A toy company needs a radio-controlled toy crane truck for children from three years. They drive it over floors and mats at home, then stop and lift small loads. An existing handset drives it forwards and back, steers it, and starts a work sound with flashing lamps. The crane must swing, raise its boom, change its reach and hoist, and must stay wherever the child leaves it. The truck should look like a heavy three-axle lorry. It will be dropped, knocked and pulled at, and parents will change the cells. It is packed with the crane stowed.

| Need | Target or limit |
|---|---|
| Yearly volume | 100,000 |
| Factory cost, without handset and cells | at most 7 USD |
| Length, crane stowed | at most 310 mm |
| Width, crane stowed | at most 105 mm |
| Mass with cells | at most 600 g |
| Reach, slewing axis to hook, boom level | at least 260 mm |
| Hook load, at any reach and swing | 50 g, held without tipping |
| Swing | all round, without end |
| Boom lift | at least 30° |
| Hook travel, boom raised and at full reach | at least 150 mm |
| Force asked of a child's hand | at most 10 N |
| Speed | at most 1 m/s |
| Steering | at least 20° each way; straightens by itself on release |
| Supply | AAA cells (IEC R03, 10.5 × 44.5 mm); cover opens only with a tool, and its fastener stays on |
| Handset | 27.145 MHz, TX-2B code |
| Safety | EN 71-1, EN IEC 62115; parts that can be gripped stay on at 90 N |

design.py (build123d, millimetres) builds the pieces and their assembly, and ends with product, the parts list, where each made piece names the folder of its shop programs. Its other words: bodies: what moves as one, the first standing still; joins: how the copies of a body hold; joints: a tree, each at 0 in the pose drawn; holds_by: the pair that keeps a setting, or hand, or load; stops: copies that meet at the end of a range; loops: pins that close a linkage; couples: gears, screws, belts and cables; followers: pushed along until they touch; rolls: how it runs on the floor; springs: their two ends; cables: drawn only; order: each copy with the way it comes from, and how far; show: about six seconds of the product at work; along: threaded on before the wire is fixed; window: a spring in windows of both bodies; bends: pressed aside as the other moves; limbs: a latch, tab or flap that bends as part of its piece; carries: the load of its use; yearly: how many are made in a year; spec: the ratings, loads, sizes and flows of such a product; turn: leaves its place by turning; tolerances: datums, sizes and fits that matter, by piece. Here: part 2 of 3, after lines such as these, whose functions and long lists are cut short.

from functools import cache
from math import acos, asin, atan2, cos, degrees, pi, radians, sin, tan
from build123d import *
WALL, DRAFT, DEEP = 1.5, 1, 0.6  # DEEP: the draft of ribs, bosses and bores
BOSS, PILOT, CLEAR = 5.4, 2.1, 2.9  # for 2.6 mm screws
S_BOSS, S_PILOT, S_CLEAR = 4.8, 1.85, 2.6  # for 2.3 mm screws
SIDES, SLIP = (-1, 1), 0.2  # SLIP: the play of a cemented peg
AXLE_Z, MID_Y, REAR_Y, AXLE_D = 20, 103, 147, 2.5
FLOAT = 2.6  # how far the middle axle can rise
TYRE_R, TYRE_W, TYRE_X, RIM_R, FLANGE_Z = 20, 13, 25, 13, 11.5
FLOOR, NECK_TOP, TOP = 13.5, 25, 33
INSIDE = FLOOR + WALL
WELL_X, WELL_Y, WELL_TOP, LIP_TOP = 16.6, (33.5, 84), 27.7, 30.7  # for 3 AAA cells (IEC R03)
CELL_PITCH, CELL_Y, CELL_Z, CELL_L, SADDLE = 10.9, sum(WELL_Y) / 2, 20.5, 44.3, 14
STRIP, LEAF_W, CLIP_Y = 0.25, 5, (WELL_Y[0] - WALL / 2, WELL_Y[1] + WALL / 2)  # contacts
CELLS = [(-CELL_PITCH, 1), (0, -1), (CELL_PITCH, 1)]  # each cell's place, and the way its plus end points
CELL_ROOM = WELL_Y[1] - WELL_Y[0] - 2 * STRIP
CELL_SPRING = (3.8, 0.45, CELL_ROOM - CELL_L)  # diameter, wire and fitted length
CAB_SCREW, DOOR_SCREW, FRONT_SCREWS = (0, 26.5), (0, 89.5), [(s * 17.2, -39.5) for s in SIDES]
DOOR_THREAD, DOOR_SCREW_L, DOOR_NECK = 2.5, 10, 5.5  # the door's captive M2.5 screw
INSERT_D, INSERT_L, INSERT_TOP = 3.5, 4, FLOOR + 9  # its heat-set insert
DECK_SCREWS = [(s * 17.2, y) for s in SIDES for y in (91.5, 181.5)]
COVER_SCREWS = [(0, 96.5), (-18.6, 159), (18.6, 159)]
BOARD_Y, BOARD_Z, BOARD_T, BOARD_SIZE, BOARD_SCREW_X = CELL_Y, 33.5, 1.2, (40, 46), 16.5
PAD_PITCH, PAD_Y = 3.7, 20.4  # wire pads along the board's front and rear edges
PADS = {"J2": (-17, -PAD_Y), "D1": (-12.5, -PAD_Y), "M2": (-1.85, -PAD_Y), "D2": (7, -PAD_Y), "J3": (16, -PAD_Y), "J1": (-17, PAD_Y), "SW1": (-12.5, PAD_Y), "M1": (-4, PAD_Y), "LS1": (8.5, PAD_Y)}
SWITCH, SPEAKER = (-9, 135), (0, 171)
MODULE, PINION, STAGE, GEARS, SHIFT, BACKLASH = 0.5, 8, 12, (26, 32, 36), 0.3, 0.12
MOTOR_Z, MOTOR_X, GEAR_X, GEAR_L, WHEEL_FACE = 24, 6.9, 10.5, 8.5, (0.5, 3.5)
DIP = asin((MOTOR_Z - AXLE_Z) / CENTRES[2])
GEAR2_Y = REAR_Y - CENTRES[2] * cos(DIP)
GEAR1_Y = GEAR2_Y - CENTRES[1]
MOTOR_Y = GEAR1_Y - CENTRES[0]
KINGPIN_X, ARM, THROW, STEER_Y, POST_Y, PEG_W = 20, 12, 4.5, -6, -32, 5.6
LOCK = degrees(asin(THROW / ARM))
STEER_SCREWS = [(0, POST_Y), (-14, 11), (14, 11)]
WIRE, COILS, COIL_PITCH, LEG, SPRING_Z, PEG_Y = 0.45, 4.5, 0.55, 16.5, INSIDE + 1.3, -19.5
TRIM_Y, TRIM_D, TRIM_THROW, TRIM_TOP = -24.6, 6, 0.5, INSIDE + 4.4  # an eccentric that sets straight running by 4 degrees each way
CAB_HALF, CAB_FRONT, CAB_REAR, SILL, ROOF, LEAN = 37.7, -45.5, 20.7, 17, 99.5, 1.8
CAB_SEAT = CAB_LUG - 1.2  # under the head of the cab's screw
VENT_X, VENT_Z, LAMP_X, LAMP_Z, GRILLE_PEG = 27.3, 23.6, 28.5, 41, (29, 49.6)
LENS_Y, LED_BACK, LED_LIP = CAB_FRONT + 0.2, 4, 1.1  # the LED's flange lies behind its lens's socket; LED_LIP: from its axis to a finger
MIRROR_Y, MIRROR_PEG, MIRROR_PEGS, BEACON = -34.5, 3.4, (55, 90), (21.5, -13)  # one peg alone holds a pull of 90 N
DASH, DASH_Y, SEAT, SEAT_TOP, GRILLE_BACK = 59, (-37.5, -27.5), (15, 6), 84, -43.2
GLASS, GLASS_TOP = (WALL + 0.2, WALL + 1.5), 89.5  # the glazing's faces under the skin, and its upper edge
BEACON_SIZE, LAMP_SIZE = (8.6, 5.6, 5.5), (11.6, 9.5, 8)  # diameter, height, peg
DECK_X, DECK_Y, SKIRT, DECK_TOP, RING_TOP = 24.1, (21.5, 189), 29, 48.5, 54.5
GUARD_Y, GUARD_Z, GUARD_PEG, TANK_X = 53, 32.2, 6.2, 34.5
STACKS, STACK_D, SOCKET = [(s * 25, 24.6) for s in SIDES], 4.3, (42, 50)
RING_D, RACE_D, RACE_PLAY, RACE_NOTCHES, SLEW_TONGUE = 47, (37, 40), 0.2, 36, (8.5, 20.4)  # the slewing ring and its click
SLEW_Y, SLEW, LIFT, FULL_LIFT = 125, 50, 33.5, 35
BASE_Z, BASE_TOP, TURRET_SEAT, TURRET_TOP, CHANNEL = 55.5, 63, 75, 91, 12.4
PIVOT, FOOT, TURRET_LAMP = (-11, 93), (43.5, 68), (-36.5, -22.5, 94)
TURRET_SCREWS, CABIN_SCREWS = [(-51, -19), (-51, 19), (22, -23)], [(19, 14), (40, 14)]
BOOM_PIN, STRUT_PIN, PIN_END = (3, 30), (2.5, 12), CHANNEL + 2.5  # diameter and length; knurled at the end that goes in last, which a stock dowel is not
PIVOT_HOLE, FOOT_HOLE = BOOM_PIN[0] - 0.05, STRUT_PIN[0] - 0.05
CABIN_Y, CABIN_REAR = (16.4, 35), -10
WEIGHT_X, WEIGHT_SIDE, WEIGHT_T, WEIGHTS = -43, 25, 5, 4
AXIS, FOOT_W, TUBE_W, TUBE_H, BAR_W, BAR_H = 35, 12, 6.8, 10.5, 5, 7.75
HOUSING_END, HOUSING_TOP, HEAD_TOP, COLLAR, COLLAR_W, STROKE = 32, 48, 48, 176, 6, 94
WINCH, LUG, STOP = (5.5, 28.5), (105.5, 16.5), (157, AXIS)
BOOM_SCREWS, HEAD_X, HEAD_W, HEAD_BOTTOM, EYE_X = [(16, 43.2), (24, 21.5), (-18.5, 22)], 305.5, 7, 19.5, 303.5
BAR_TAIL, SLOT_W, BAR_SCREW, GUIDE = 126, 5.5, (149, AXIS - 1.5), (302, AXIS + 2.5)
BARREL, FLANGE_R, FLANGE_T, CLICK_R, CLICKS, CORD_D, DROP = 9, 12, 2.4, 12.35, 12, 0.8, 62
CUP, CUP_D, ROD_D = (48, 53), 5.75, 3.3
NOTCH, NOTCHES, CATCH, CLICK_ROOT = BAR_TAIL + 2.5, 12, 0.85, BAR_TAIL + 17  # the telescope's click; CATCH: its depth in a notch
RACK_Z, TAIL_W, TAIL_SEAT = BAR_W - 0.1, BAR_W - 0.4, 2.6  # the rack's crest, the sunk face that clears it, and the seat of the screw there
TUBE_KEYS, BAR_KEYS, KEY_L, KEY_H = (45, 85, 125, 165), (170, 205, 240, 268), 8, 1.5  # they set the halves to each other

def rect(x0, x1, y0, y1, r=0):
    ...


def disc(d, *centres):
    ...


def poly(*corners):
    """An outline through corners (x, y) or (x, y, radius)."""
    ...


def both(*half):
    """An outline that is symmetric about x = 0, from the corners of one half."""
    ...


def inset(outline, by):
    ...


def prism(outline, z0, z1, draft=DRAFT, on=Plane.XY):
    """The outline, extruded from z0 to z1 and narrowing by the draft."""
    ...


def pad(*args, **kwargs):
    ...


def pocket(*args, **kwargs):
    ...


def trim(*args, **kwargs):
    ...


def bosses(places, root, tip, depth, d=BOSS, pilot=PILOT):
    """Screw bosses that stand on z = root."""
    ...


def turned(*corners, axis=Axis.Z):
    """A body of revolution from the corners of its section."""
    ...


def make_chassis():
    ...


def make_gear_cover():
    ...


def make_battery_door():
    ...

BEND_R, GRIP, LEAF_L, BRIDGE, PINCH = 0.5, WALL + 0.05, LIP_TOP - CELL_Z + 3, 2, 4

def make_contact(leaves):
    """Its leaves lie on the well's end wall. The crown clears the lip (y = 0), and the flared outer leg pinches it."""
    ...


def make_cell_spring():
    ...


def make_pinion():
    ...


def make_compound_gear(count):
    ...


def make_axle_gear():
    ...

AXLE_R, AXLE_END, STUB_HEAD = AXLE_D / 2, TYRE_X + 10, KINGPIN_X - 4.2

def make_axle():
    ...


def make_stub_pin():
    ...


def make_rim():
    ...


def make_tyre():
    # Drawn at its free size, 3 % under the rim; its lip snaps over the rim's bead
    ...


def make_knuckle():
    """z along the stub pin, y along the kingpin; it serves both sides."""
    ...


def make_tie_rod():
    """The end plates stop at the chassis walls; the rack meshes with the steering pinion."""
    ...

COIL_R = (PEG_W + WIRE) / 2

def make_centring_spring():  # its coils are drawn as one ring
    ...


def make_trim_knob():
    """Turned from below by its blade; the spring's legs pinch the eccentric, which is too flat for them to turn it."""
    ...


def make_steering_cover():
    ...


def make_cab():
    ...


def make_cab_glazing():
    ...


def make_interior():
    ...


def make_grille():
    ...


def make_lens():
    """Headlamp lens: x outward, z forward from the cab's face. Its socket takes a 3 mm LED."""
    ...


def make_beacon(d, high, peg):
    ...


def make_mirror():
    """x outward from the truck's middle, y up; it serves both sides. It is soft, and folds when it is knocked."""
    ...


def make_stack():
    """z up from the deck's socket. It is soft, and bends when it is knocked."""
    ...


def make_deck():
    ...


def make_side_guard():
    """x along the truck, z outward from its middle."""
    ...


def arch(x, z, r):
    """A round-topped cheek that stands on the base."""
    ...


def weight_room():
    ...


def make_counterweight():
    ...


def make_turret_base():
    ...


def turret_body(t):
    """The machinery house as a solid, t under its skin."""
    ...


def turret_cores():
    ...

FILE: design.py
def make_turret():
    with BuildPart() as cheeks:
        pad(arch(PIVOT[0], 88.5, 12.5), -20, 20, 0, Plane.XZ)
        pad(arch(15.5, 82, 19.5), 0, 20, 0, Plane.XZ)
        trim(rect(-40, 50, CHANNEL, CHANNEL + 3.8) + rect(-40, 50, -CHANNEL, -CHANNEL - 3.8), BASE_TOP, 110, DEEP)
    with BuildPart() as hatches:
        add(turret_body(-1.2))
        trim(rect(4, 13, -27, -19, 1) + rect(17, 26, -27, -19, 1), 75, 100, DRAFT)
    with BuildPart() as p:
        add([turret_body(0), cheeks.part, hatches.part])
        pad(rect(-47.3, -24, -28.8, -16.2, 2), TURRET_TOP - 1, TURRET_LAMP[2], 5)
        pad(disc(13, (9, 74)) + rect(2.5, 9, BASE_TOP + 3, 74), 33, 34.9, 0, Plane.XZ)
        pocket(disc(4.6, (9, 74)), 33.9, 35, 0, Plane.XZ)
        add(turret_cores(), mode=Mode.SUBTRACT)
        pocket(disc(LAMP_SIZE[2] + SLIP, TURRET_LAMP[:2]), TURRET_TOP - 3, TURRET_LAMP[2], 0)
        pocket(disc(PIVOT_HOLE, PIVOT), -20, PIN_END, 0, Plane.XZ)
        with BuildPart():  # ribs that straddle the counterweight
            pad(Sketch() + [rect(WEIGHT_X + s * 7 - 0.6, WEIGHT_X + s * 7 + 0.6, -14.5, 14.5) for s in SIDES], TURRET_TOP - 1, TURRET_TOP - 11, DEEP)
            pocket(weight_room(), BASE_TOP + WEIGHT_SIDE + 0.2, BASE_TOP, -DEEP)
        bosses(TURRET_SCREWS[:2], TURRET_TOP - 1, TURRET_SEAT, 14)
        bosses(TURRET_SCREWS[2:], 84.2, TURRET_SEAT, 8)
    return p.part

@cache
def cabin_body(t):
    with BuildPart() as p:
        with BuildSketch(Plane.XZ):
            with BuildLine():
                back = Polyline((51.5 - t, BASE_TOP), (CABIN_REAR + t, BASE_TOP), (CABIN_REAR + 1 + t, 94))
                roof = JernArc(back @ 1, back % 1, 24 - t, -88)
                nose = JernArc(roof @ 1, roof % 1, 36 - t, -88)
                Line(nose @ 1, back @ 0)
            make_face()
        extrude(amount=50, both=True)
        trim(rect(-20, 70, CABIN_Y[0] + t, CABIN_Y[1] - t), BASE_TOP, 130, DEEP)
        flanks = p.faces().sort_by(Axis.Y)
        fillet([e for f in (flanks[0], flanks[-1]) for e in f.edges() if e.center().Z > BASE_TOP + 1], 3.4 - t)
    return p.part


def cabin_cores():
    """Its room, and a notch for the glazing's gate mark."""
    middle = sum(CABIN_Y) / 2
    return [cabin_body(WALL), *prism(rect(CABIN_REAR - 1, CABIN_REAR + 3, middle - 2.5, middle + 2.5), BASE_TOP, BASE_TOP + 2.5, 5)]


def make_cabin():
    window = poly((1.5, 90, 1), (-1.5, 98, 2), (4.5, 111.5, 3), (30, 111.5, 26), (43, 90, 1))
    with BuildPart() as p:
        add(cabin_body(0))
        bosses(CABIN_SCREWS, BASE_TOP, BASE_TOP + 8, 8, BOSS + 0.2)
        add(cabin_cores(), mode=Mode.SUBTRACT)
        pocket(window, -CABIN_Y[0], -CABIN_Y[0] - 3, 0, Plane.XZ)
        pocket(window - rect(15, 20, 80, 120), -CABIN_Y[1], 3 - CABIN_Y[1], 0, Plane.XZ)
        pocket(rect(29, 60, CABIN_Y[0] + 4.2, CABIN_Y[1] - 4.2), 78, 125, -DEEP)
    return p.part


def make_cabin_glazing():
    with BuildPart() as p:
        add(cabin_body(GLASS[0]))
        add(cabin_body(GLASS[1]), mode=Mode.SUBTRACT)
    return p.part


# Boom

def zed(x, width, high):
    """The cranked band of a collar."""
    return poly((x, AXIS + high), (x, AXIS + 6), (x + 10, AXIS - 5), (x + 10, AXIS - high), (x + 10 + width, AXIS - high), (x + 10 + width, AXIS - 5), (x + width, AXIS + 6), (x + width, AXIS + high))


def collar(x, high, wide):
    pad(zed(x, COLLAR_W, high), 0, wide)
    for rib in (x, x + COLLAR_W - 1.6):
        pad(zed(rib, 1.6, high + 1.5), 0, wide + 0.7)


def up_to(x0, x, high):
    """A length of boom from x0 to the cranked line at x."""
    return poly((x0, AXIS + high), (x0, AXIS - high), (x + 10, AXIS - high), (x + 10, AXIS - 5), (x, AXIS + 6), (x, AXIS + high))


def screw_seats(places, skin, head, floor):
    """Sunk seats for 2.3 mm screws in a boom half whose outside lies at skin."""
    pad(disc(7.4, *places), floor, skin - 1, -DEEP)
    pocket(disc(4.8, *places), head, skin, -DEEP)
    pocket(disc(S_CLEAR, *places), floor, head, 0)


def keys(places, inner, outer, play=0):
    """Short strips along a boom's upper and lower seam, from inner to outer off its axis."""
    return Sketch() + [rect(x - KEY_L / 2 - play, x + KEY_L / 2 + play, AXIS + s * inner, AXIS + s * (outer + play)) for x in places for s in SIDES]


def housing():
    heel = lambda x: (x, (TURRET_TOP - PIVOT[1]) / cos(radians(FULL_LIFT)) - x * tan(radians(FULL_LIFT)))  # lies on the turret at full lift
    return poly((HOUSING_END, HOUSING_TOP, 2), (5, HOUSING_TOP, 12), (-24, 28), heel(-33), heel(-10), (-7, -6.5, 4), (6, -6.5, 4), (9, 6, 10), (17, 12), (HOUSING_END - 1, 16.5, 2))


def lug():
    return poly((93, AXIS - 10), (101, 11.5, 3), (108, 10, 3), (116.5, 12.5, 1), (116.5, AXIS - 10))


def boom_cores():
    """Winch room, tube, and the lug with its mouth for the strut."""
    return [*prism(inset(housing(), WALL), 0, FOOT_W - WALL), *prism(rect(HOUSING_END - 4, 200, AXIS - BAR_H - 0.2, AXIS + BAR_H + 0.2), 0, BAR_W + 0.3),
            *prism(inset(lug(), WALL), 0, TUBE_W - WALL), *prism(Pos(*LUG) * poly((0, 0), (-14, -3), (-8, -14), (2, -5)), 0, ROD_D / 2 + 0.4, 3)]


@cache
def boom_half():
    with BuildPart() as p:
        pad(up_to(HOUSING_END - 2, COLLAR + 2, TUBE_H), 0, TUBE_W + 1)
        for x0, x1 in ((HOUSING_END, 61), (63, 91), (93, 121), (123, 151)):
            pocket(rect(x0, x1, AXIS - 8.3, AXIS + 8.3), TUBE_W + 1, TUBE_W, 15)
        pocket(up_to(153, COLLAR - 0.5, 8.3), TUBE_W + 1, TUBE_W, 0)
        collar(COLLAR, TUBE_H + 1, TUBE_W + 1.7)
        pad(lug(), 0, TUBE_W)
        pad(housing(), 0, FOOT_W)
        pad(rect(HOUSING_END - 2.8, HOUSING_END - 1, 18.5, 46.5), FOOT_W, FOOT_W + 0.6, 0)
        pad(disc(3.6, (26, 39.5), (25.5, 27)) - disc(1.6, (26, 39.5), (25.5, 27)), FOOT_W, FOOT_W + 0.4, 0)
        add(boom_cores(), mode=Mode.SUBTRACT)
        # A rack for the inner boom's click tongue; it runs in that boom's slot
        pad(rect(HOUSING_END - 1, NOTCH + 4, AXIS - 2.3, AXIS + 2.3), BAR_W + 0.3, RACK_Z)
        for x in (NOTCH - k * STROKE / NOTCHES for k in range(NOTCHES + 1)):
            pocket(rect(x - 1.85, x + 1.85, AXIS - 3.9, AXIS + 3.9), RACK_Z, RACK_Z + CATCH + 0.05, 45)
        pad(disc(6.4), 0, FOOT_W - 1, -DEEP)
        pocket(disc(3.4), 0, FOOT_W - WALL, DEEP)
        pocket(disc(3.15), 0, FOOT_W, 0)
        pocket(disc(BARREL + 0.3, WINCH), FOOT_W - WALL, FOOT_W, 0)
    return p.part


def make_boom_right():
    with BuildPart() as p:
        add(boom_half())
        bosses(BOOM_SCREWS, FOOT_W - 1, 0, 10, S_BOSS, S_PILOT)
        bosses([STOP], TUBE_W - 1, -BAR_W - 0.3, 10, SLOT_W - 0.5, S_PILOT)  # the inner boom's stop
        pad(disc(7.4, LUG), TUBE_W - 3, TUBE_W + 0.5, 0)
        pocket(disc(4.8, LUG), TUBE_W - WALL, TUBE_W + 0.5, 0)
        pocket(disc(S_CLEAR, LUG), 0, TUBE_W, 0)
        pad(keys(TUBE_KEYS, BAR_H + 0.2, BAR_H + 1.4), 0, -KEY_H, 5)
        x, tip = WINCH[0] - CLICK_R, 0.3 - FOOT_W + WALL
        with BuildPart():  # the winch's click finger; its ramp rides over the drum's flange as the halves close
            pad(disc(2.2, (x, WINCH[1])), tip, FOOT_W - 1, -DEEP)
            pocket(poly((x - 0.1, tip), (x + 2, tip), (x + 2, tip + 2.1)), -WINCH[1] - 2, -WINCH[1] + 2, 0, Plane.XZ)
    return p.part


def make_boom_left():
    with BuildPart() as p:
        add(boom_half())
        screw_seats(BOOM_SCREWS, FOOT_W, WALL, 0)
        pocket(keys(TUBE_KEYS, BAR_H - 0.5, BAR_H + 1.4, 0.05), 0, KEY_H + 0.2, 3)
        pocket(disc(S_CLEAR, STOP), BAR_W, TUBE_W, 0)
        bosses([LUG], TUBE_W - 1, 3 - TUBE_W, 8, S_BOSS, S_PILOT)  # carries the strut
        mirror(about=Plane.XY, mode=Mode.REPLACE)
    return p.part


def head():
    return Pos(HEAD_X, 0) * both((8, HEAD_BOTTOM, 2), (11.3, HEAD_TOP, 2))


def slot():
    return rect(STOP[0] - SLOT_W / 2 + 0.2, STOP[0] + STROKE + 4, AXIS - SLOT_W / 2, AXIS + SLOT_W / 2, SLOT_W / 2 - 0.05)


def bar_cores():
    """The cord's way: through the bar and the head, and out of the eye."""
    return [*prism(rect(BAR_TAIL - 1, HEAD_X, AXIS - BAR_H + 1.3, AXIS + BAR_H - 1.3), 0, BAR_W - 1.3), *prism(inset(head(), WALL), 0, HEAD_W - 1.4),
            *prism(up_to(HEAD_X, COLLAR + STROKE + 7.5, 8), 0, BAR_W - 0.4),
            *prism(disc(2.4, (EYE_X, 0)), -HEAD_BOTTOM + 1, -HEAD_BOTTOM - 2, 0, Plane.XZ)]


@cache
def bar_half():
    start = COLLAR + COLLAR_W + STROKE
    with BuildPart() as p:
        pad(rect(BAR_TAIL, HEAD_X, AXIS - BAR_H, AXIS + BAR_H), 0, BAR_W)
        fillet(p.edges().filter_by(Axis.X).group_by(Axis.Z)[-1], 0.8)
        pad(up_to(HEAD_X, start + 2, 9.3), 0, BAR_W + 1)
        collar(start, TUBE_H + 1, BAR_W + 2)
        pad(head(), 0, HEAD_W + 0.5)
        pocket(inset(head(), 1.7), HEAD_W + 0.5, HEAD_W, 0)
        add(bar_cores(), mode=Mode.SUBTRACT)
        # The tail's middle is sunk to pass the rack
        pad(rect(BAR_TAIL, STOP[0], AXIS - BAR_H + 1, AXIS + BAR_H - 1), BAR_W - 1, TAIL_W - 1.3, 0)
        pocket(rect(BAR_TAIL, STOP[0], AXIS - 4, AXIS + 4), TAIL_W, BAR_W, 0)
        pad(inset(slot(), -1.2), 0, BAR_W - 1, -DRAFT)
        pocket(slot(), 0, BAR_W, -DRAFT)
        # Click tongue
        pocket(Sketch() + [rect(BAR_TAIL - 1, CLICK_ROOT, AXIS + s * 4, AXIS + s * 5.2) for s in SIDES], TAIL_W - 1.3, BAR_W, 0)
        pad(rect(NOTCH - 2.3, NOTCH + 2.3, AXIS - 3.7, AXIS + 3.7), TAIL_W, RACK_Z + CATCH, 60)
    return p.part


def make_inner_right():
    with BuildPart() as p:
        add(bar_half())
        bosses([GUIDE], HEAD_W - 1, -WALL, 7, S_BOSS, S_PILOT)  # the cord runs over it
        bosses([BAR_SCREW], TAIL_W - 1, 1.3 - TAIL_SEAT, BAR_W + 1.3, S_BOSS, S_PILOT)
        pad(keys(BAR_KEYS, BAR_H - 2.3, BAR_H - 1), 0, BAR_W - 1, -DRAFT)
        pad(keys(BAR_KEYS, BAR_H - 2.3, BAR_H - 1.35), 0, -KEY_H, 3)
    return p.part


def make_inner_left():
    with BuildPart() as p:
        add(bar_half())
        screw_seats([GUIDE], HEAD_W, 2 * WALL, WALL)
        screw_seats([BAR_SCREW], BAR_W, TAIL_SEAT, TAIL_SEAT - 1.3)
        mirror(about=Plane.XY, mode=Mode.REPLACE)
    return p.part


KNOB_R, KNOB_Z, STEM_END, DRUM_END, DRUM_TIP = 18.5, FOOT_W + 1, 4, FOOT_W - WALL - 0.25, FOOT_W + 0.4


def stem(d):
    return disc(d) & rect(-d, d / 2 - 0.6, -d, d)


def make_drum():
    r, end = BARREL / 2, DRUM_END
    with BuildPart() as p:
        add(turned((3.05, 0.2 - FOOT_W), (r, 0.2 - FOOT_W), (r, -end), (FLANGE_R, -end), (FLANGE_R, FLANGE_T - end), (10.5, FLANGE_T - end), (r, FLANGE_T + 0.3 - end), (r, end - 1.8), (9.5, end - 1.5), (9.5, end), (r, end),
                   (r, DRUM_TIP), (S_CLEAR / 2, DRUM_TIP), (S_CLEAR / 2, STEM_END - WALL), (2.9, STEM_END - WALL)))
        pocket(stem(6.1), STEM_END, KNOB_Z, -DEEP)
        flank = 1.5 / tan(radians(35))  # notches whose ramps let the click finger out
        pocket(Sketch() + [place * poly((-1, 0), (0.5, -flank), (0.5, flank)) for place in PolarLocations(FLANGE_R, CLICKS).local_locations], -end, FLANGE_T - end, 0)
        pad(poly((r - 0.5, end - 5.5), (8.5, end - 5, 1.5), (8.5, end - 1), (r - 0.5, end - 1)) - disc(1.5, (6.2, end - 3)), -1.2, 1.2, 0, Plane.YZ)  # the cord is tied to this eye
    return p.part


def make_knob():
    with BuildPart() as p:
        add(turned((0, KNOB_Z), (KNOB_R, KNOB_Z), (KNOB_R - 0.1, KNOB_Z + 5.5, 1.2), (KNOB_R - 2.9, KNOB_Z + 5.5, 1.2), (KNOB_R - 3, KNOB_Z + WALL), (0, KNOB_Z + WALL)))
        for angle in (60, 180, 300):
            pad(Rot(0, 0, angle + 30) * rect(0, 16, -1.1, 1.1), KNOB_Z + WALL, KNOB_Z + 4.2, 0)
        pad(disc(5), KNOB_Z + WALL, KNOB_Z + 4.2, 0)
        crank = Rot(0, 0, 90) * Pos(11.5, 0)
        pad(crank * disc(6.4), KNOB_Z + WALL, KNOB_Z + 15)
        fillet(p.edges().sort_by(Axis.Z)[-1], 1.2)
        pocket(crank * disc(3.6), KNOB_Z, KNOB_Z + 13)
        pad(stem(6), STEM_END, KNOB_Z, -DEEP)
        pocket(disc(S_PILOT), STEM_END, KNOB_Z + 1, DEEP)
    return p.part


def make_hook():
    """y up from the inside of its eye."""
    block = both((8.5, -4, 1), (13, -15, 1), (6.8, -32.5, 1))
    with BuildPart() as p:
        with BuildSketch():
            with BuildLine():
                back = Spline((-2, -34), (-2.3, -40), (-7.5, -45.5), (-9.3, -51), (-6.5, -57), (-1, -58.7), (5, -56), (7.3, -50), (7.2, -43.5))
                throat = Spline((6, -43.5), (3.6, -48.5), (0, -51.5), (-3, -49.5), (-2, -45.5), (1.4, -41), (2, -34))
                Line(back @ 1, throat @ 0)
                Line(throat @ 1, back @ 0)
            make_face()
        extrude(amount=1.5, both=True)
        pad(disc(8, (0, -2.3)) - disc(4.6, (0, -2.3)), -1.1, 1.1, 0)
        for s in SIDES:
            pad(rect(-2.8, 2.8, -35, -32), 0, s * 2.2, 0)
            pad(block, 0, s * 4.5, 2)
            pocket(inset(block, WALL), s * 4.5, s * 0.8, 5)
            pad(rect(-2.2, -1, -32, -5) + rect(1, 2.2, -32, -5), 0, s * 1.8, 0)
    return p.part

def sleeve_bores():
    """The rod's way, and the cup in which two O-rings are squeezed 18 % against the rod; they fill 71 % of it."""
    return (turned((-3, 0), (-3, 2.35), (CUP[0], ROD_D / 2 + 0.12), (CUP[0], 0), axis=Axis.X),
            turned((CUP[0], 0), (CUP[0], CUP_D / 2), (CUP[1], CUP_D / 2), (CUP[1], 0), axis=Axis.X))


def make_strut_sleeve():
    """x along it from its pin."""
    with BuildPart() as p:
        add(turned((-3, 0), (-3, 3.6), (CUP[0] - 0.9, 3.15), (CUP[0] - 0.7, 4, 0.4), (CUP[1], 4, 0.4), (CUP[1], 0), axis=Axis.X))
        add(sleeve_bores(), mode=Mode.SUBTRACT)
        pocket(disc(STRUT_PIN[0] + 0.2), -4, 4, 0)
    return p.part


def make_strut_collar():
    # z from the sleeve's end
    bore, plug = ROD_D / 2 + 0.15, CUP_D / 2 - 0.05
    return turned((bore, -0.8), (plug, -0.8), (plug, 0), (3.3, 0), (3.3, 1), (bore, 1))


def lug_at(lift):
    return Vector(*PIVOT) + Vector(*LUG).rotate(Axis.Z, lift) - Vector(*FOOT)


STRUT, ROD_L = lug_at(LIFT), lug_at(0).length - STRUT_PIN[0] / 2  # lowered, the rod stands on the sleeve's pin


def make_strut_rod():
    """x along it from its eye."""
    r = ROD_D / 2
    with BuildPart() as p:
        add(turned((-ROD_L, 0), (-ROD_L, r - 0.4), (0.8 - ROD_L, r), (-3.2, r), (-3.2, 0), axis=Axis.X))
        pad(disc(8.2) - disc(S_BOSS + 0.35), -1.5, 1.5, 0)
    return p.part


# Board and bought parts

def make_board():
    w, h = BOARD_SIZE
    with BuildPart() as p:
        pad(rect(-w / 2, w / 2, -h / 2, h / 2) - disc(2.7, (-BOARD_SCREW_X, 0), (BOARD_SCREW_X, 0)), 0, BOARD_T, 0)
    return p.part


def make_motor():
    with BuildPart() as p:
        pad(disc(20) & rect(-10, 10, -7.5, 7.5), -25, 0, 0)
        pad(disc(10), -27, -25, 0)
        pad(disc(6), 0, 1.6, 0)
        pocket(disc(2.06), -20, 1.6, 0)
        pad(rect(-5, -3, 7.5, 9) + rect(3, 5, 7.5, 9), -23.5, -23.1, 0)  # solder tags
    return p.part


def make_switch():
    with BuildPart() as p:
        pad(rect(-6, 6, -3, 3), 0, 5, 0)
        pocket(rect(-3, 3, -1.55, 1.55), 0, 1, 0)
        pocket(rect(-4.5, 4.5, -2.05, 2.05), 0.95, 3.05, 0)
        pad(Sketch() + [rect(x - 0.25, x + 0.25, -0.6, 0.6) for x in (-3, 0, 3)], 5, 8, 0)
    return p.part


def make_slider():
    with BuildPart() as p:
        pad(rect(-1.5, 1.5, -1.5, 1.5), -4, 1, 0)
        pad(rect(-2.5, 2.5, -2, 2), 1, 3, 0)
    return p.part


def make_led():
    with BuildPart() as p:
        add(turned((0, 0), (1.9, 0), (1.9, 1), (1.5, 1), (1.5, 5.16, 1.45), (0, 5.16)))
        pad(rect(-1.5, -1, -0.25, 0.25) + rect(1, 1.5, -0.25, 0.25), -4, 0, 0)
    return p.part


def make_screw(d, length, head, high):
    return turned((0, -length), (0.25, -length), (d / 2, 0.8 * d - length), (d / 2, 0), (head / 2, 0), (head / 2, high, high / 2), (0, high))


def make_captive_screw():
    r, neck, tip = DOOR_THREAD / 2, 0.95, -DOOR_SCREW_L
    return turned((0, tip), (neck, tip), (r, tip + 0.3), (r, -DOOR_NECK), (neck, -DOOR_NECK), (neck, 0), (2.5, 0), (2.5, 2.1, 1.05), (0, 2.1))


def make_insert():
    return make_washer(DOOR_THREAD, INSERT_D, -INSERT_L)


def pin_section(d, length):
    c = d / 10
    return [(0, 0), (d / 2 - c, 0), (d / 2, c), (d / 2, length - c), (d / 2 - c, length), (0, length)]


def make_pin(d, length):
    return turned(*pin_section(d, length))


def make_o_ring(bore, cord):
    with BuildPart() as p:
        Torus((bore + cord) / 2, cord / 2)
    return p.part


def make_washer(bore, d, thick):
    return turned((bore / 2, 0), (d / 2, 0), (d / 2, thick), (bore / 2, thick))


def make_cell():
    return turned((0, 0), (5.15, 0, 0.4), (5.15, 43.1, 0.4), (1.85, 43.1), (1.85, CELL_L), (0, CELL_L))


def make_speaker():
    return turned((0, 1), (12, 1), (12, 0), (13.5, 0), (13.5, 2.5), (7, 3), (7, 5.5), (0, 5.5))


def put(at, z, x=None):
    return Plane(origin=at, x_dir=x, z_dir=z).location


UP, DOWN, LEFT, REAR = (0, 0, 1), (0, 0, -1), (1, 0, 0), (0, 1, 0)
CRANE = Pos(0, SLEW_Y, 0) * Rot(0, 0, SLEW - 90)
UPRIGHT = CRANE * Rot(90, 0, 0)
BOOM = UPRIGHT * Pos(*PIVOT) * Rot(0, 0, LIFT)
SLEEVE = UPRIGHT * Pos(*FOOT) * Rot(0, 0, degrees(atan2(STRUT.Y, STRUT.X)))
EYE = (BOOM * Pos(EYE_X, HEAD_BOTTOM)).position
FLIP, MESH = Rot(180, 0, 0), -DIP * (1 + STAGE / GEARS[2])
DRIVE, STEER = put((MOTOR_X, MOTOR_Y, MOTOR_Z), LEFT, REAR), put((0, STEER_Y, MOTOR_Z), (0, -1, 0), LEFT)
WHEELS = [put((s * TYRE_X, y, AXLE_Z), (s, 0, 0), UP) for y in (0, MID_Y, REAR_Y) for s in SIDES]
LAMPS = [put((s * LAMP_X, LENS_Y, LAMP_Z), (0, -1, 0), (s, 0, 0)) for s in SIDES]
BAYS = [put((x, CELL_Y - s * CELL_ROOM / 2, CELL_Z), (0, s, 0)) for x, s in CELLS]
WASHER_Z = RING_TOP - WALL - RACE_PLAY - 1

if __name__ == "__main__":
    motor, shaft, pinion, pin = make_motor(), make_pin(2, 29.5), make_pinion(), make_pin(2, 12)
    axle, stub, rim, tyre, knuckle = make_axle(), make_stub_pin(), make_rim(), make_tyre(), make_knuckle()
    lens, led, beacon, wing_mirror, stack, guard = make_lens(), make_led(), make_beacon(*BEACON_SIZE), make_mirror(), make_stack(), make_side_guard()
    cell, cell_spring, terminal, link = make_cell(), make_cell_spring(), make_contact(1), make_contact(2)
    weight, screw, small = make_counterweight(), make_screw(2.6, 8, 4.9, 2.16), make_screw(2.3, 7, 4.4, 1.91)
    assembly = Compound(children=[
        Pos() * make_chassis(),  # Chassis
        Pos() * make_gear_cover(),  # Gear cover
        Pos() * make_steering_cover(),  # Steering cover
        Pos() * make_battery_door(),  # Battery door
        Pos(*DOOR_SCREW, FLOOR - WALL) * FLIP * make_captive_screw(),  # Door screw
        Pos(*DOOR_SCREW, INSERT_TOP) * make_insert(),  # Door insert
        DRIVE * motor,  # Motor
        DRIVE * Pos(0, 0, -20) * shaft,  # Motor shaft
        STEER * motor,  # Steering motor
        STEER * Pos(0, 0, -20) * shaft,  # Steering motor shaft
        *[place * Pos(0, 0, 3.1) * pinion for place in (DRIVE, STEER * Rot(0, 0, 90))],  # Pinion
        put((GEAR_X, GEAR1_Y, MOTOR_Z), LEFT, REAR) * make_compound_gear(GEARS[0]),  # First gear
        put((GEAR_X + GEAR_L, GEAR2_Y, MOTOR_Z), (-1, 0, 0), REAR) * make_compound_gear(GEARS[1]),  # Second gear
        *[put((GEAR_X + GEAR_L / 2 - 6, y, MOTOR_Z), LEFT) * pin for y in (GEAR1_Y, GEAR2_Y)],  # Pin
        put((GEAR_X, REAR_Y, AXLE_Z), LEFT, (0, cos(MESH), sin(MESH))) * make_axle_gear(),  # Axle gear
        *[put((0, y, AXLE_Z), LEFT) * axle for y in (MID_Y, REAR_Y)],  # Axle
        *[place * rim for place in WHEELS],  # Rim
        *[place * tyre for place in WHEELS],  # Tyre
        *[put((s * KINGPIN_X, 0, AXLE_Z), (s, 0, 0), (0, -1, 0)) * knuckle for s in SIDES],  # Knuckle
        *[put((s * STUB_HEAD, 0, AXLE_Z), (s, 0, 0)) * stub for s in SIDES],  # Stub pin
        Pos(0, -ARM, INSIDE + 0.1) * make_tie_rod(),  # Tie rod
        Pos(0, POST_Y, SPRING_Z) * make_centring_spring(),  # Centring spring
        Pos(0, TRIM_Y, INSIDE) * make_trim_knob(),  # Trim knob
        Pos(CELL_PITCH, CLIP_Y[0], LIP_TOP) * terminal,  # Terminal contact-1
        Pos(-CELL_PITCH, CLIP_Y[1], LIP_TOP) * Rot(0, 0, 180) * terminal,  # Terminal contact-2
        Pos(-CELL_PITCH / 2, CLIP_Y[0], LIP_TOP) * link,  # Link contact-1
        Pos(CELL_PITCH / 2, CLIP_Y[1], LIP_TOP) * Rot(0, 0, 180) * link,  # Link contact-2
        *[place * cell_spring for place in BAYS],  # Cell spring
        *[place * Pos(0, 0, CELL_SPRING[2]) * cell for place in BAYS],  # Cell
        Pos(*SWITCH, INSIDE) * make_switch(),  # Switch
        Pos(SWITCH[0] - 1.5, SWITCH[1], INSIDE) * make_slider(),  # Switch slider
        Pos(*SPEAKER, INSIDE) * make_speaker(),  # Speaker
        Pos(0, BOARD_Y, BOARD_Z) * make_board(),  # Receiver board
        Pos() * make_cab(),  # Cab
        Pos() * make_cab_glazing(),  # Cab glazing
        Pos() * make_interior(),  # Cab interior
        Pos() * make_grille(),  # Grille
        *[place * lens for place in LAMPS],  # Headlamp lens
        *[place * Pos(0, 0, -LED_BACK) * Rot(0, 0, 90) * led for place in LAMPS],  # LED
        *[Pos(s * BEACON[0], BEACON[1], ROOF) * beacon for s in SIDES],  # Beacon
        *[put((0, MIRROR_Y, 0), (0, -s, 0), (s, 0, 0)) * wing_mirror for s in SIDES],  # Mirror
        Pos() * make_deck(),  # Deck
        *[Pos(*at, SOCKET[1]) * stack for at in STACKS],  # Exhaust stack
        *[put((0, GUARD_Y, GUARD_Z), (s, 0, 0), (0, s, 0)) * guard for s in SIDES],  # Side guard
        CRANE * make_turret_base(),  # Turret base
        CRANE * make_turret(),  # Turret
        CRANE * make_cabin(),  # Cabin
        CRANE * make_cabin_glazing(),  # Cabin glazing
        CRANE * Pos(*TURRET_LAMP) * make_beacon(*LAMP_SIZE),  # Turret lamp
        *[UPRIGHT * Pos(WEIGHT_X, BASE_TOP + WEIGHT_SIDE / 2, (k - WEIGHTS / 2) * WEIGHT_T) * weight for k in range(WEIGHTS)],  # Counterweight
        CRANE * Pos(0, 0, WASHER_Z) * make_washer(2.8, 12, 1),  # Retaining washer
        BOOM * Pos(0, 0, PIN_END - BOOM_PIN[1]) * make_pin(*BOOM_PIN),  # Boom pin
        SLEEVE * Pos(0, 0, STRUT_PIN[1] / 2) * FLIP * make_pin(*STRUT_PIN),  # Strut pin
        BOOM * make_boom_right(),  # Boom right half
        BOOM * make_boom_left(),  # Boom left half
        BOOM * make_inner_right(),  # Inner boom right half
        BOOM * make_inner_left(),  # Inner boom left half
        BOOM * Pos(*WINCH) * make_drum(),  # Winch drum
        BOOM * Pos(*WINCH) * make_knob(),  # Winch knob
        SLEEVE * make_strut_sleeve(),  # Strut sleeve
        *[SLEEVE * Pos(CUP[0] + x, 0) * Rot(0, 90, 0) * make_o_ring(3.2, 1.5) for x in (1.05, 3.15)],  # O-ring
        SLEEVE * Pos(CUP[1], 0) * Rot(0, 90, 0) * make_strut_collar(),  # Strut collar
        SLEEVE * Pos(STRUT.length, 0) * make_strut_rod(),  # Strut rod
        Pos(EYE - (0, 0, DROP)) * Rot(0, 0, SLEW - 90) * Rot(90, 0, 0) * make_hook(),  # Hook
        *[Pos(*at, TOP + WALL) * screw for at in COVER_SCREWS],  # Screw
        *[Pos(*at, TOP - WALL) * FLIP * screw for at in DECK_SCREWS],  # Screw
        Pos(*CAB_SCREW, CAB_SEAT) * FLIP * screw,  # Screw
        *[Pos(s * SEAT[0], SEAT[1], SEAT_TOP - WALL) * FLIP * screw for s in SIDES],  # Screw
        *[CRANE * Pos(*at, TURRET_SEAT - WALL) * FLIP * screw for at in TURRET_SCREWS],  # Screw
        *[CRANE * Pos(*at, BASE_TOP - WALL) * FLIP * screw for at in CABIN_SCREWS],  # Screw
        CRANE * Pos(0, 0, WASHER_Z) * FLIP * screw,  # Screw
        *[Pos(*at, CAB_SEAT) * FLIP * screw for at in FRONT_SCREWS],  # Screw
        *[Pos(*at, NECK_TOP + WALL) * small for at in STEER_SCREWS],  # Small screw
        *[Pos(s * BOARD_SCREW_X, BOARD_Y, BOARD_Z + BOARD_T) * small for s in SIDES],  # Small screw
        *[BOOM * Pos(*at, -WALL) * FLIP * small for at in BOOM_SCREWS],  # Small screw
        BOOM * Pos(*STOP, -TUBE_W) * FLIP * small,  # Small screw
        BOOM * Pos(*LUG, TUBE_W - WALL) * small,  # Small screw
        *[BOOM * Pos(*at, -z) * FLIP * small for at, z in ((GUIDE, 2 * WALL), (BAR_SCREW, TAIL_SEAT))],  # Small screw
        BOOM * Pos(*WINCH, STEM_END - WALL) * FLIP * small,  # Small screw
    ])


def spot(place, *at):
    return list((place * Pos(*at)).position)


def way(place, *along):
    return list((place * Pos(*along)).position - place.position)


def copies(name, *numbers):
    return [f"{name}-{n}" for n in numbers]


def step(names, come_from, travel=40):
    return {"put": [names] if isinstance(names, str) else names, "from": list(come_from), "travel": travel}


def group(name, first, *steps):
    return {"group": name, "steps": [{"put": [first] if isinstance(first, str) else first}, *steps]}


def rolled_in(name, y, z, count, dip=0):
    """A gear is laid against the pinion ahead of it, and rolls down this into its seats."""
    r = MODULE * count / 2
    return {"put": [name], "turn": {"at": [GEAR_X, y - r * cos(dip), z + r * sin(dip)], "axis": LEFT, "angle": 18}, "path": [[0, 1.3, 0.3], [0, 0, 30]]}


def hinge(name, on, at, axis, **more):
    return {"name": name, "type": "hinge", "on": on, "moves": name, "at": list(at), "axis": list(axis), **more}


def lead(colour, ref, pin, *points):
    """A wire from a pad of the board."""
    x, y = PADS[ref][0] + pin * PAD_PITCH, PADS[ref][1] + BOARD_Y
    return {"d": 1, "finish": f"{colour} plastic", "through": [["frame", list(p)] for p in [(x, y, BOARD_Z + BOARD_T), (x, y, BOARD_Z + 4), *points]]}


RIGHT, FRONT, NEAR, FAR = (-1, 0, 0), (0, -1, 0), way(BOOM, 0, 0, 1), way(BOOM, 0, 0, -1)
YELLOW, GREY, BLACK, WHITE, RED, BLUE = "#fdb833 plastic", "#a3a3a6 plastic", "#1c1c1e plastic", "#f2f2f2 plastic", "#e02a18 clear plastic", "#1848c8 clear plastic"
MADE = {("ABS", YELLOW): ["Cab", "Deck", "Turret base", "Turret", "Cabin", "Boom right half", "Boom left half", "Inner boom right half", "Inner boom left half", "Winch drum", "Winch knob", "Hook"],
        ("ABS", BLACK): ["Chassis", "Gear cover", "Steering cover", "Battery door", "Trim knob", "Cab interior"], ("TPU", BLACK): ["Mirror"], ("TPU", GREY): ["Exhaust stack"], ("TPE", "black rubber"): ["Tyre"],
        ("ABS", GREY): ["Grille", "Side guard", "Strut sleeve", "Strut collar"], ("acetal (POM)", GREY): ["Strut rod"], ("ABS", WHITE): ["Rim"],
        ("PS", BLUE): ["Cab glazing", "Cabin glazing"], ("PS", RED): ["Headlamp lens", "Beacon", "Turret lamp"],
        ("acetal (POM)", WHITE): ["Pinion", "First gear", "Second gear", "Axle gear", "Knuckle", "Tie rod"], ("cold-heading steel C10C", "nickel"): ["Axle", "Stub pin", "Boom pin", "Strut pin"],
        ("phosphor bronze", "nickel"): ["Terminal contact", "Link contact"], ("spring steel", "steel"): ["Centring spring"], ("spring steel", "nickel"): ["Cell spring"],
        ("mild steel S235", "zinc steel"): ["Counterweight"], ("FR4", "green"): ["Receiver board"]}
pieces = {name: {"folder": name.lower().replace(" ", "_"), "material": material, "finish": finish} for (material, finish), names in MADE.items() for name in names}
for name in ("Terminal contact", "Link contact", "Centring spring"):
    pieces[name]["flexible"] = True
MOTOR_NAME, SWITCH_NAME = "130 DC motor 4.5 V, 10500 rpm, 0.75 A stalled, with knurled shaft and suppression capacitor", "slide switch 12 x 6, 2 A"
STEER_MOTOR_NAME = "130 DC motor 4.5 V, 12800 rpm, 1.1 A stalled, with knurled shaft and suppression capacitor"
STALL, STEER_STALL = 2.5, 2.4  # N mm: the drive motor's rating, and what the steering motor gives on fresh cells
TURNS = degrees(THROW / (MODULE * PINION / 2))
SPRUNG = ["Link contact-1", "Link contact-2", "Terminal contact-1"]  # the contacts at the cells' minus ends
PLATES = copies("Counterweight", *range(1, WEIGHTS + 1))
WIND = radians(BARREL + CORD_D) / 2

product = {
    "name": "Radio-controlled toy crane truck", "yearly": 100000,
    "pieces": pieces | {
        "Motor": {"bought": MOTOR_NAME, "material": "steel", "finish": "zinc steel", "grams": 15}, "Motor shaft": {"bought": MOTOR_NAME, "material": "steel", "finish": "steel", "grams": 0.7},
        "Steering motor": {"bought": STEER_MOTOR_NAME, "material": "steel", "finish": "zinc steel", "grams": 15},
        "Steering motor shaft": {"bought": STEER_MOTOR_NAME, "material": "steel", "finish": "steel", "grams": 0.7},
        "Switch": {"bought": SWITCH_NAME, "material": "steel", "finish": "zinc steel", "grams": 1}, "Switch slider": {"bought": SWITCH_NAME, "material": "PA6", "finish": BLACK, "grams": 0.1},
        "Speaker": {"bought": "speaker 27 mm 32 ohm 0.5 W", "material": "steel", "finish": "zinc steel", "grams": 5},
        "Cell": {"bought": "CELL AAA"}, "LED": {"bought": "LED 3"}, "Pin": {"bought": "ISO2338 2x12"}, "O-ring": {"bought": "ORING 3.2x1.5"},
        "Door screw": {"bought": "captive pan head screw M2.5 x 10, with a 1.9 neck", "material": "steel", "finish": "zinc steel", "grams": 0.5,
                       "threads": [{"male": True, "d": DOOR_THREAD, "pitch": 0.45, "from": [0, 0, -DOOR_NECK], "to": [0, 0, -DOOR_SCREW_L]}]},
        "Door insert": {"bought": "INSERT M2.5x4"},
        "Retaining washer": {"bought": "wide washer 2.8 x 12 x 1", "material": "steel", "finish": "zinc steel", "grams": 0.8},
        "Screw": {"bought": "TAPPING 2.6x8"}, "Small screw": {"bought": "TAPPING 2.3x7"}},

    "bodies": {
        "frame": ["Chassis-1"], "drive": ["Motor shaft-1", "Pinion-1"], "first gear": ["First gear-1"], "second gear": ["Second gear-1"],
        "rear axle": ["Axle-2", "Axle gear-1", "Rim-5", "Rim-6", "Tyre-5", "Tyre-6"], "middle axle": ["Axle-1", "Rim-3", "Rim-4", "Tyre-3", "Tyre-4"],
        "steer": ["Steering motor shaft-1", "Pinion-2"], "tie rod": ["Tie rod-1"], "right knuckle": ["Knuckle-1"], "left knuckle": ["Knuckle-2"],
        "right wheel": ["Stub pin-1", "Rim-1", "Tyre-1"], "left wheel": ["Stub pin-2", "Rim-2", "Tyre-2"], "switch": ["Switch slider-1"], "trim": ["Trim knob-1"],
        "turret": ["Turret base-1", "Turret-1", "Cabin-1", "Cabin glazing-1", "Turret lamp-1", "Retaining washer-1", *PLATES, "Boom pin-1", "Strut pin-1", *copies("Screw", *range(11, 17))],
        "boom": ["Boom right half-1", "Boom left half-1", *copies("Small screw", *range(6, 11))],
        "telescope": ["Inner boom right half-1", "Inner boom left half-1", *copies("Small screw", 11, 12)],
        "winch": ["Winch drum-1", "Winch knob-1", "Small screw-13"], "sleeve": ["Strut sleeve-1", "O-ring-1", "O-ring-2", "Strut collar-1"], "rod": ["Strut rod-1"], "hook": ["Hook-1"]},
    "joins": [
        ["Pinion-1", "Motor shaft-1", "press"], ["Pinion-2", "Steering motor shaft-1", "press"], ["Axle gear-1", "Axle-2", "press"],
        *[[f"Rim-{n}", shaft, "press"] for n, shaft in enumerate(copies("Stub pin", 1, 2) + copies("Axle", 1, 1, 2, 2), 1)],
        *[[f"Tyre-{n}", f"Rim-{n}", "snap"] for n in range(1, 7)], *[[f"LED-{n}", "Cab interior-1", "snap"] for n in (1, 2)],
        *[[f"{name}-{n}", "Chassis-1", "clamp"] for name in ("Terminal contact", "Link contact") for n in (1, 2)],
        *[[f"{name}-{n}", on, how] for name, on, how in (("Headlamp lens", "Cab-1", "glue"), ("Beacon", "Cab-1", "glue"), ("Mirror", "Cab-1", "snap"), ("Exhaust stack", "Deck-1", "snap"),
                                                         ("Side guard", "Deck-1", "glue")) for n in (1, 2)],
        # "glue" is solvent cement
        ["Grille-1", "Cab-1", "glue"], ["Turret lamp-1", "Turret-1", "glue"], ["Strut collar-1", "Strut sleeve-1", "glue"],
        ["Boom pin-1", "Turret-1", "press"], ["Strut pin-1", "Turret base-1", "press"], ["Door insert-1", "Chassis-1", "press"],
        *[[f"Cell spring-{n}", contact, "solder"] for n, contact in enumerate(SPRUNG, 1)]],
    "joints": [
        hinge("drive", "frame", DRIVE.position, LEFT), hinge("first gear", "frame", (GEAR_X, GEAR1_Y, MOTOR_Z), LEFT), hinge("second gear", "frame", (GEAR_X, GEAR2_Y, MOTOR_Z), LEFT),
        hinge("rear axle", "frame", (0, REAR_Y, AXLE_Z), LEFT),
        {"name": "middle axle", "type": "turn-slide", "on": "frame", "moves": "middle axle", "at": [0, MID_Y, AXLE_Z], "axis": UP, "about": LEFT, "range": {"slide": [0, FLOAT]}, "holds_by": "load"},
        hinge("steer", "frame", STEER.position, FRONT, range=[-TURNS, TURNS]),
        {"name": "tie rod", "type": "slide", "on": "frame", "moves": "tie rod", "at": [0, -ARM, INSIDE + 1], "axis": LEFT, "range": [-THROW, THROW]},
        *[hinge(f"{side} knuckle", "frame", (s * KINGPIN_X, 0, AXLE_Z), UP, range=[-LOCK, LOCK]) for s, side in zip(SIDES, ("right", "left"))],
        *[hinge(f"{side} wheel", f"{side} knuckle", (s * TYRE_X, 0, AXLE_Z), LEFT) for s, side in zip(SIDES, ("right", "left"))],
        hinge("trim", "frame", (0, TRIM_Y, INSIDE), UP, holds_by=["Centring spring-1", "Trim knob-1"]),  # the spring takes the tie rod along with it
        {"name": "switch", "type": "slide", "on": "frame", "moves": "switch", "at": [*SWITCH, INSIDE], "axis": LEFT, "range": [0, 3]},
        hinge("turret", "frame", (0, SLEW_Y, RING_TOP), UP, holds_by=["front tongue", "Turret base-1"]),  # both tongues hold, and a lowered boom is raised first, to clear cab and stacks
        hinge("boom", "turret", BOOM.position, NEAR, range=[-LIFT, FULL_LIFT - LIFT], holds_by=["O-ring-1", "Strut rod-1"]),  # both O-rings hold, with about 10 N against 4
        hinge("sleeve", "turret", SLEEVE.position, NEAR, range=[STRUT.get_signed_angle(lug_at(lift), Vector(UP)) for lift in (0, FULL_LIFT)]),
        {"name": "rod", "type": "slide", "on": "sleeve", "moves": "rod", "at": spot(SLEEVE, CUP[1], 0), "axis": way(SLEEVE, 1, 0), "range": [lug_at(lift).length - STRUT.length for lift in (0, FULL_LIFT)],
         "holds_by": ["O-ring-1", "Strut rod-1"]},
        {"name": "telescope", "type": "slide", "on": "boom", "moves": "telescope", "at": spot(BOOM, *STOP), "axis": way(BOOM, 1, 0), "range": [-STROKE, 0],
         "holds_by": ["right tongue", "Boom right half-1"]},  # the left tongue holds as well
        hinge("winch", "boom", spot(BOOM, *WINCH), FAR, holds_by=["click", "Winch drum-1"]),  # winding in ends when the hook meets the head
        {"name": "hook", "type": "cord", "on": "telescope", "moves": "hook", "at": list(EYE), "axis": DOWN, "range": [-55, 155]}],
    "stops": [{"joint": "boom", "at": FULL_LIFT - LIFT, "between": ["Boom right half-1", "Turret-1"]}, {"joint": "boom", "at": -LIFT, "between": ["Strut rod-1", "Strut pin-1"]},
              *[{"joint": "telescope", "at": at, "between": ["Inner boom right half-1", "Boom right half-1"]} for at in (-STROKE, 0)],
              *[{"joint": "tie rod", "at": s * THROW, "between": ["Tie rod-1", "Chassis-1"]} for s in SIDES]],
    "loops": [{"between": ["rod", "boom"], "at": spot(BOOM, *LUG), "axis": NEAR},
              *[{"between": ["tie rod", f"{side} knuckle"], "type": "slot", "along": REAR, "at": [s * KINGPIN_X, -ARM, INSIDE + 1], "axis": UP} for s, side in zip(SIDES, ("right", "left"))]],
    "couples": [{"follows": "first gear", "drive": "drive", "ratio": -PINION / GEARS[0], "between": ["First gear-1", "Pinion-1"]},
                {"follows": "second gear", "drive": "first gear", "ratio": -STAGE / GEARS[1], "between": ["Second gear-1", "First gear-1"]},
                {"follows": "rear axle", "drive": "second gear", "ratio": -STAGE / GEARS[2], "between": ["Axle gear-1", "Second gear-1"]},
                {"follows": "tie rod", "drive": "steer", "ratio": THROW / TURNS, "between": ["Tie rod-1", "Pinion-2"]},
                {"follows": "hook", "drive": "winch", "ratio": WIND, "drum": "Winch drum-1"}],  # pushing the inner boom in also lowers the hook, by as much
    "rolls": {"along": FRONT, "wheels": [["right wheel", "Tyre-1"], ["left wheel", "Tyre-2"], ["middle axle.turn", "Tyre-3"], ["rear axle", "Tyre-5"]], "driven_by": "rear axle"},
    "limbs": [{"name": "click", "of": "Boom right half-1", "box": [[WINCH[0] - CLICK_R - 2, WINCH[1] - 2, -FOOT_W], [WINCH[0] - CLICK_R + 2, WINCH[1] + 2, FOOT_W - WALL - 0.1]],
               "at": spot(BOOM, WINCH[0] - CLICK_R, WINCH[1], FOOT_W - WALL - 0.1), "axis": way(BOOM, 0, 1), "range": [0, 3]},
              *[{"name": f"{side} tongue", "of": f"Inner boom {side} half-1", "box": [[BAR_TAIL - 1, AXIS - 4.5, s * TAIL_W - 2], [CLICK_ROOT - 0.1, AXIS + 4.5, s * TAIL_W + 2]],
                 "at": spot(BOOM, CLICK_ROOT - 0.1, AXIS, s * (TAIL_W - 0.65)), "axis": way(BOOM, 0, -s), "range": [0, 4]} for s, side in zip(SIDES, ("left", "right"))],
              *[{"name": f"{end} tongue", "of": "Deck-1", "box": [[-3, min(ys), RING_TOP - WALL - 0.5], [3, max(ys), RING_TOP + 1]], "at": [0, ys[0], RING_TOP - WALL / 2], "axis": [-s, 0, 0], "range": [0, 3]}
                for s, end in zip(SIDES, ("front", "rear")) for ys in [(SLEW_Y + s * (SLEW_TONGUE[0] + 0.1), SLEW_Y + s * (SLEW_TONGUE[1] + 0.5))]]],
    "followers": [{"joint": "click", "between": ["click", "Winch drum-1"], "toward": -1},
                  *[{"joint": f"{side} tongue", "between": [f"{side} tongue", f"Boom {side} half-1"], "toward": -1} for side in ("left", "right")],
                  *[{"joint": f"{end} tongue", "between": [f"{end} tongue", "Turret base-1"], "toward": -1} for end in ("front", "rear")]],
    "bends": [["Centring spring-1", "Trim knob-1"]],
    "springs": [{"copy": "Centring spring-1", "from": ["frame", [-COIL_R, POST_Y + LEG, SPRING_Z]], "to": ["tie rod", [COIL_R, POST_Y + LEG, SPRING_Z + COILS * COIL_PITCH]], "window": True}],
    # The cord is 700 mm of polyester braid, tied to the drum's eye and the hook's; knots and turns on the drum are left out
    "cables": [{"d": CORD_D, "finish": "black fabric", "through": [
        ["boom", spot(BOOM, WINCH[0], WINCH[1] + (BARREL + CORD_D) / 2)], ["boom", spot(BOOM, HOUSING_END + 2, AXIS + 4.7)],
        ["telescope", spot(BOOM, GUIDE[0] - 20, AXIS + 4.7)], ["telescope", spot(BOOM, GUIDE[0], AXIS + 5.4)], ["telescope", spot(BOOM, GUIDE[0] + 3, GUIDE[1])], ["telescope", list(EYE), DOWN], ["hook", list(EYE - (0, 0, DROP - 1)), DOWN]]},
        *[lead(colour, ref, 0, (-s * (CELL_PITCH + 2), y + s, 36), (-s * (CELL_PITCH + 1), y + 2.5 * s, LIP_TOP), (-s * CELL_PITCH, y + s * (GRIP + STRIP) / 2, LIP_TOP - 1))
          for colour, ref, s, y in zip(("black", "red"), ("J3", "J1"), SIDES, CLIP_Y)],
        lead("white", "J2", 0, (-14, 42, 45.5), (13, 55, 45.5), (13, 100, 45), (13, 175, 45)),  # aerial, on the side away from the drive motor's leads
        *[wire for k, s in enumerate(SIDES) for wire in (
            lead("red", "SW1", k, (SWITCH[0] + 3 * k, 81, 39), (SWITCH[0] + 3 * k, 100, 40), (SWITCH[0] + 3 * k, SWITCH[1] - 3, 39), (SWITCH[0] + 3 * k, SWITCH[1], TOP), (SWITCH[0] + 3 * k, SWITCH[1], INSIDE + 8)),
            lead("yellow", "M1", k, (-4 + 1.5 * k, 81, 39), (-5 + 2 * k, 100, 42.5), (-13, MOTOR_Y + 4 * s, 42), spot(DRIVE, 4 * s, 13, -23.3), spot(DRIVE, 4 * s, 9, -23.3)),
            lead("blue", "M2", k, (7 * s, 34, 36), (7.2 * s, 24, 33), (6 * s, 20, 33), spot(STEER, 4 * s, 9, -23.3)),
            lead("green", "LS1", k, (7 + 2 * k, 81, 38), (7 + 2 * k, 88, 38), (9 + 3 * k, 110, 37), (9 + 3 * k, 163, 37), (9 + 2 * k, 168, 30), (9, SPEAKER[1] + 3 * s, INSIDE + 2.8)),
            *[lead("orange", f"D{k + 1}", j, (9.3 * s, 37.5, 37.5 - 1.5 * j), (9.3 * s, 34, 36.5 - 1.5 * j), (9.3 * s, 24, 33.5 - 1.5 * j), (9.3 * s, 16, 33.5 - 1.5 * j), (11 * s, 6, 39 - j), (20 * s, -26, 46 - 1.5 * j),
                   spot(LAMPS[k], 0, s * (1.25 - 2.5 * j), -12), spot(LAMPS[k], 0, s * (1.25 - 2.5 * j), -8)) for j in (0, 1)])]],
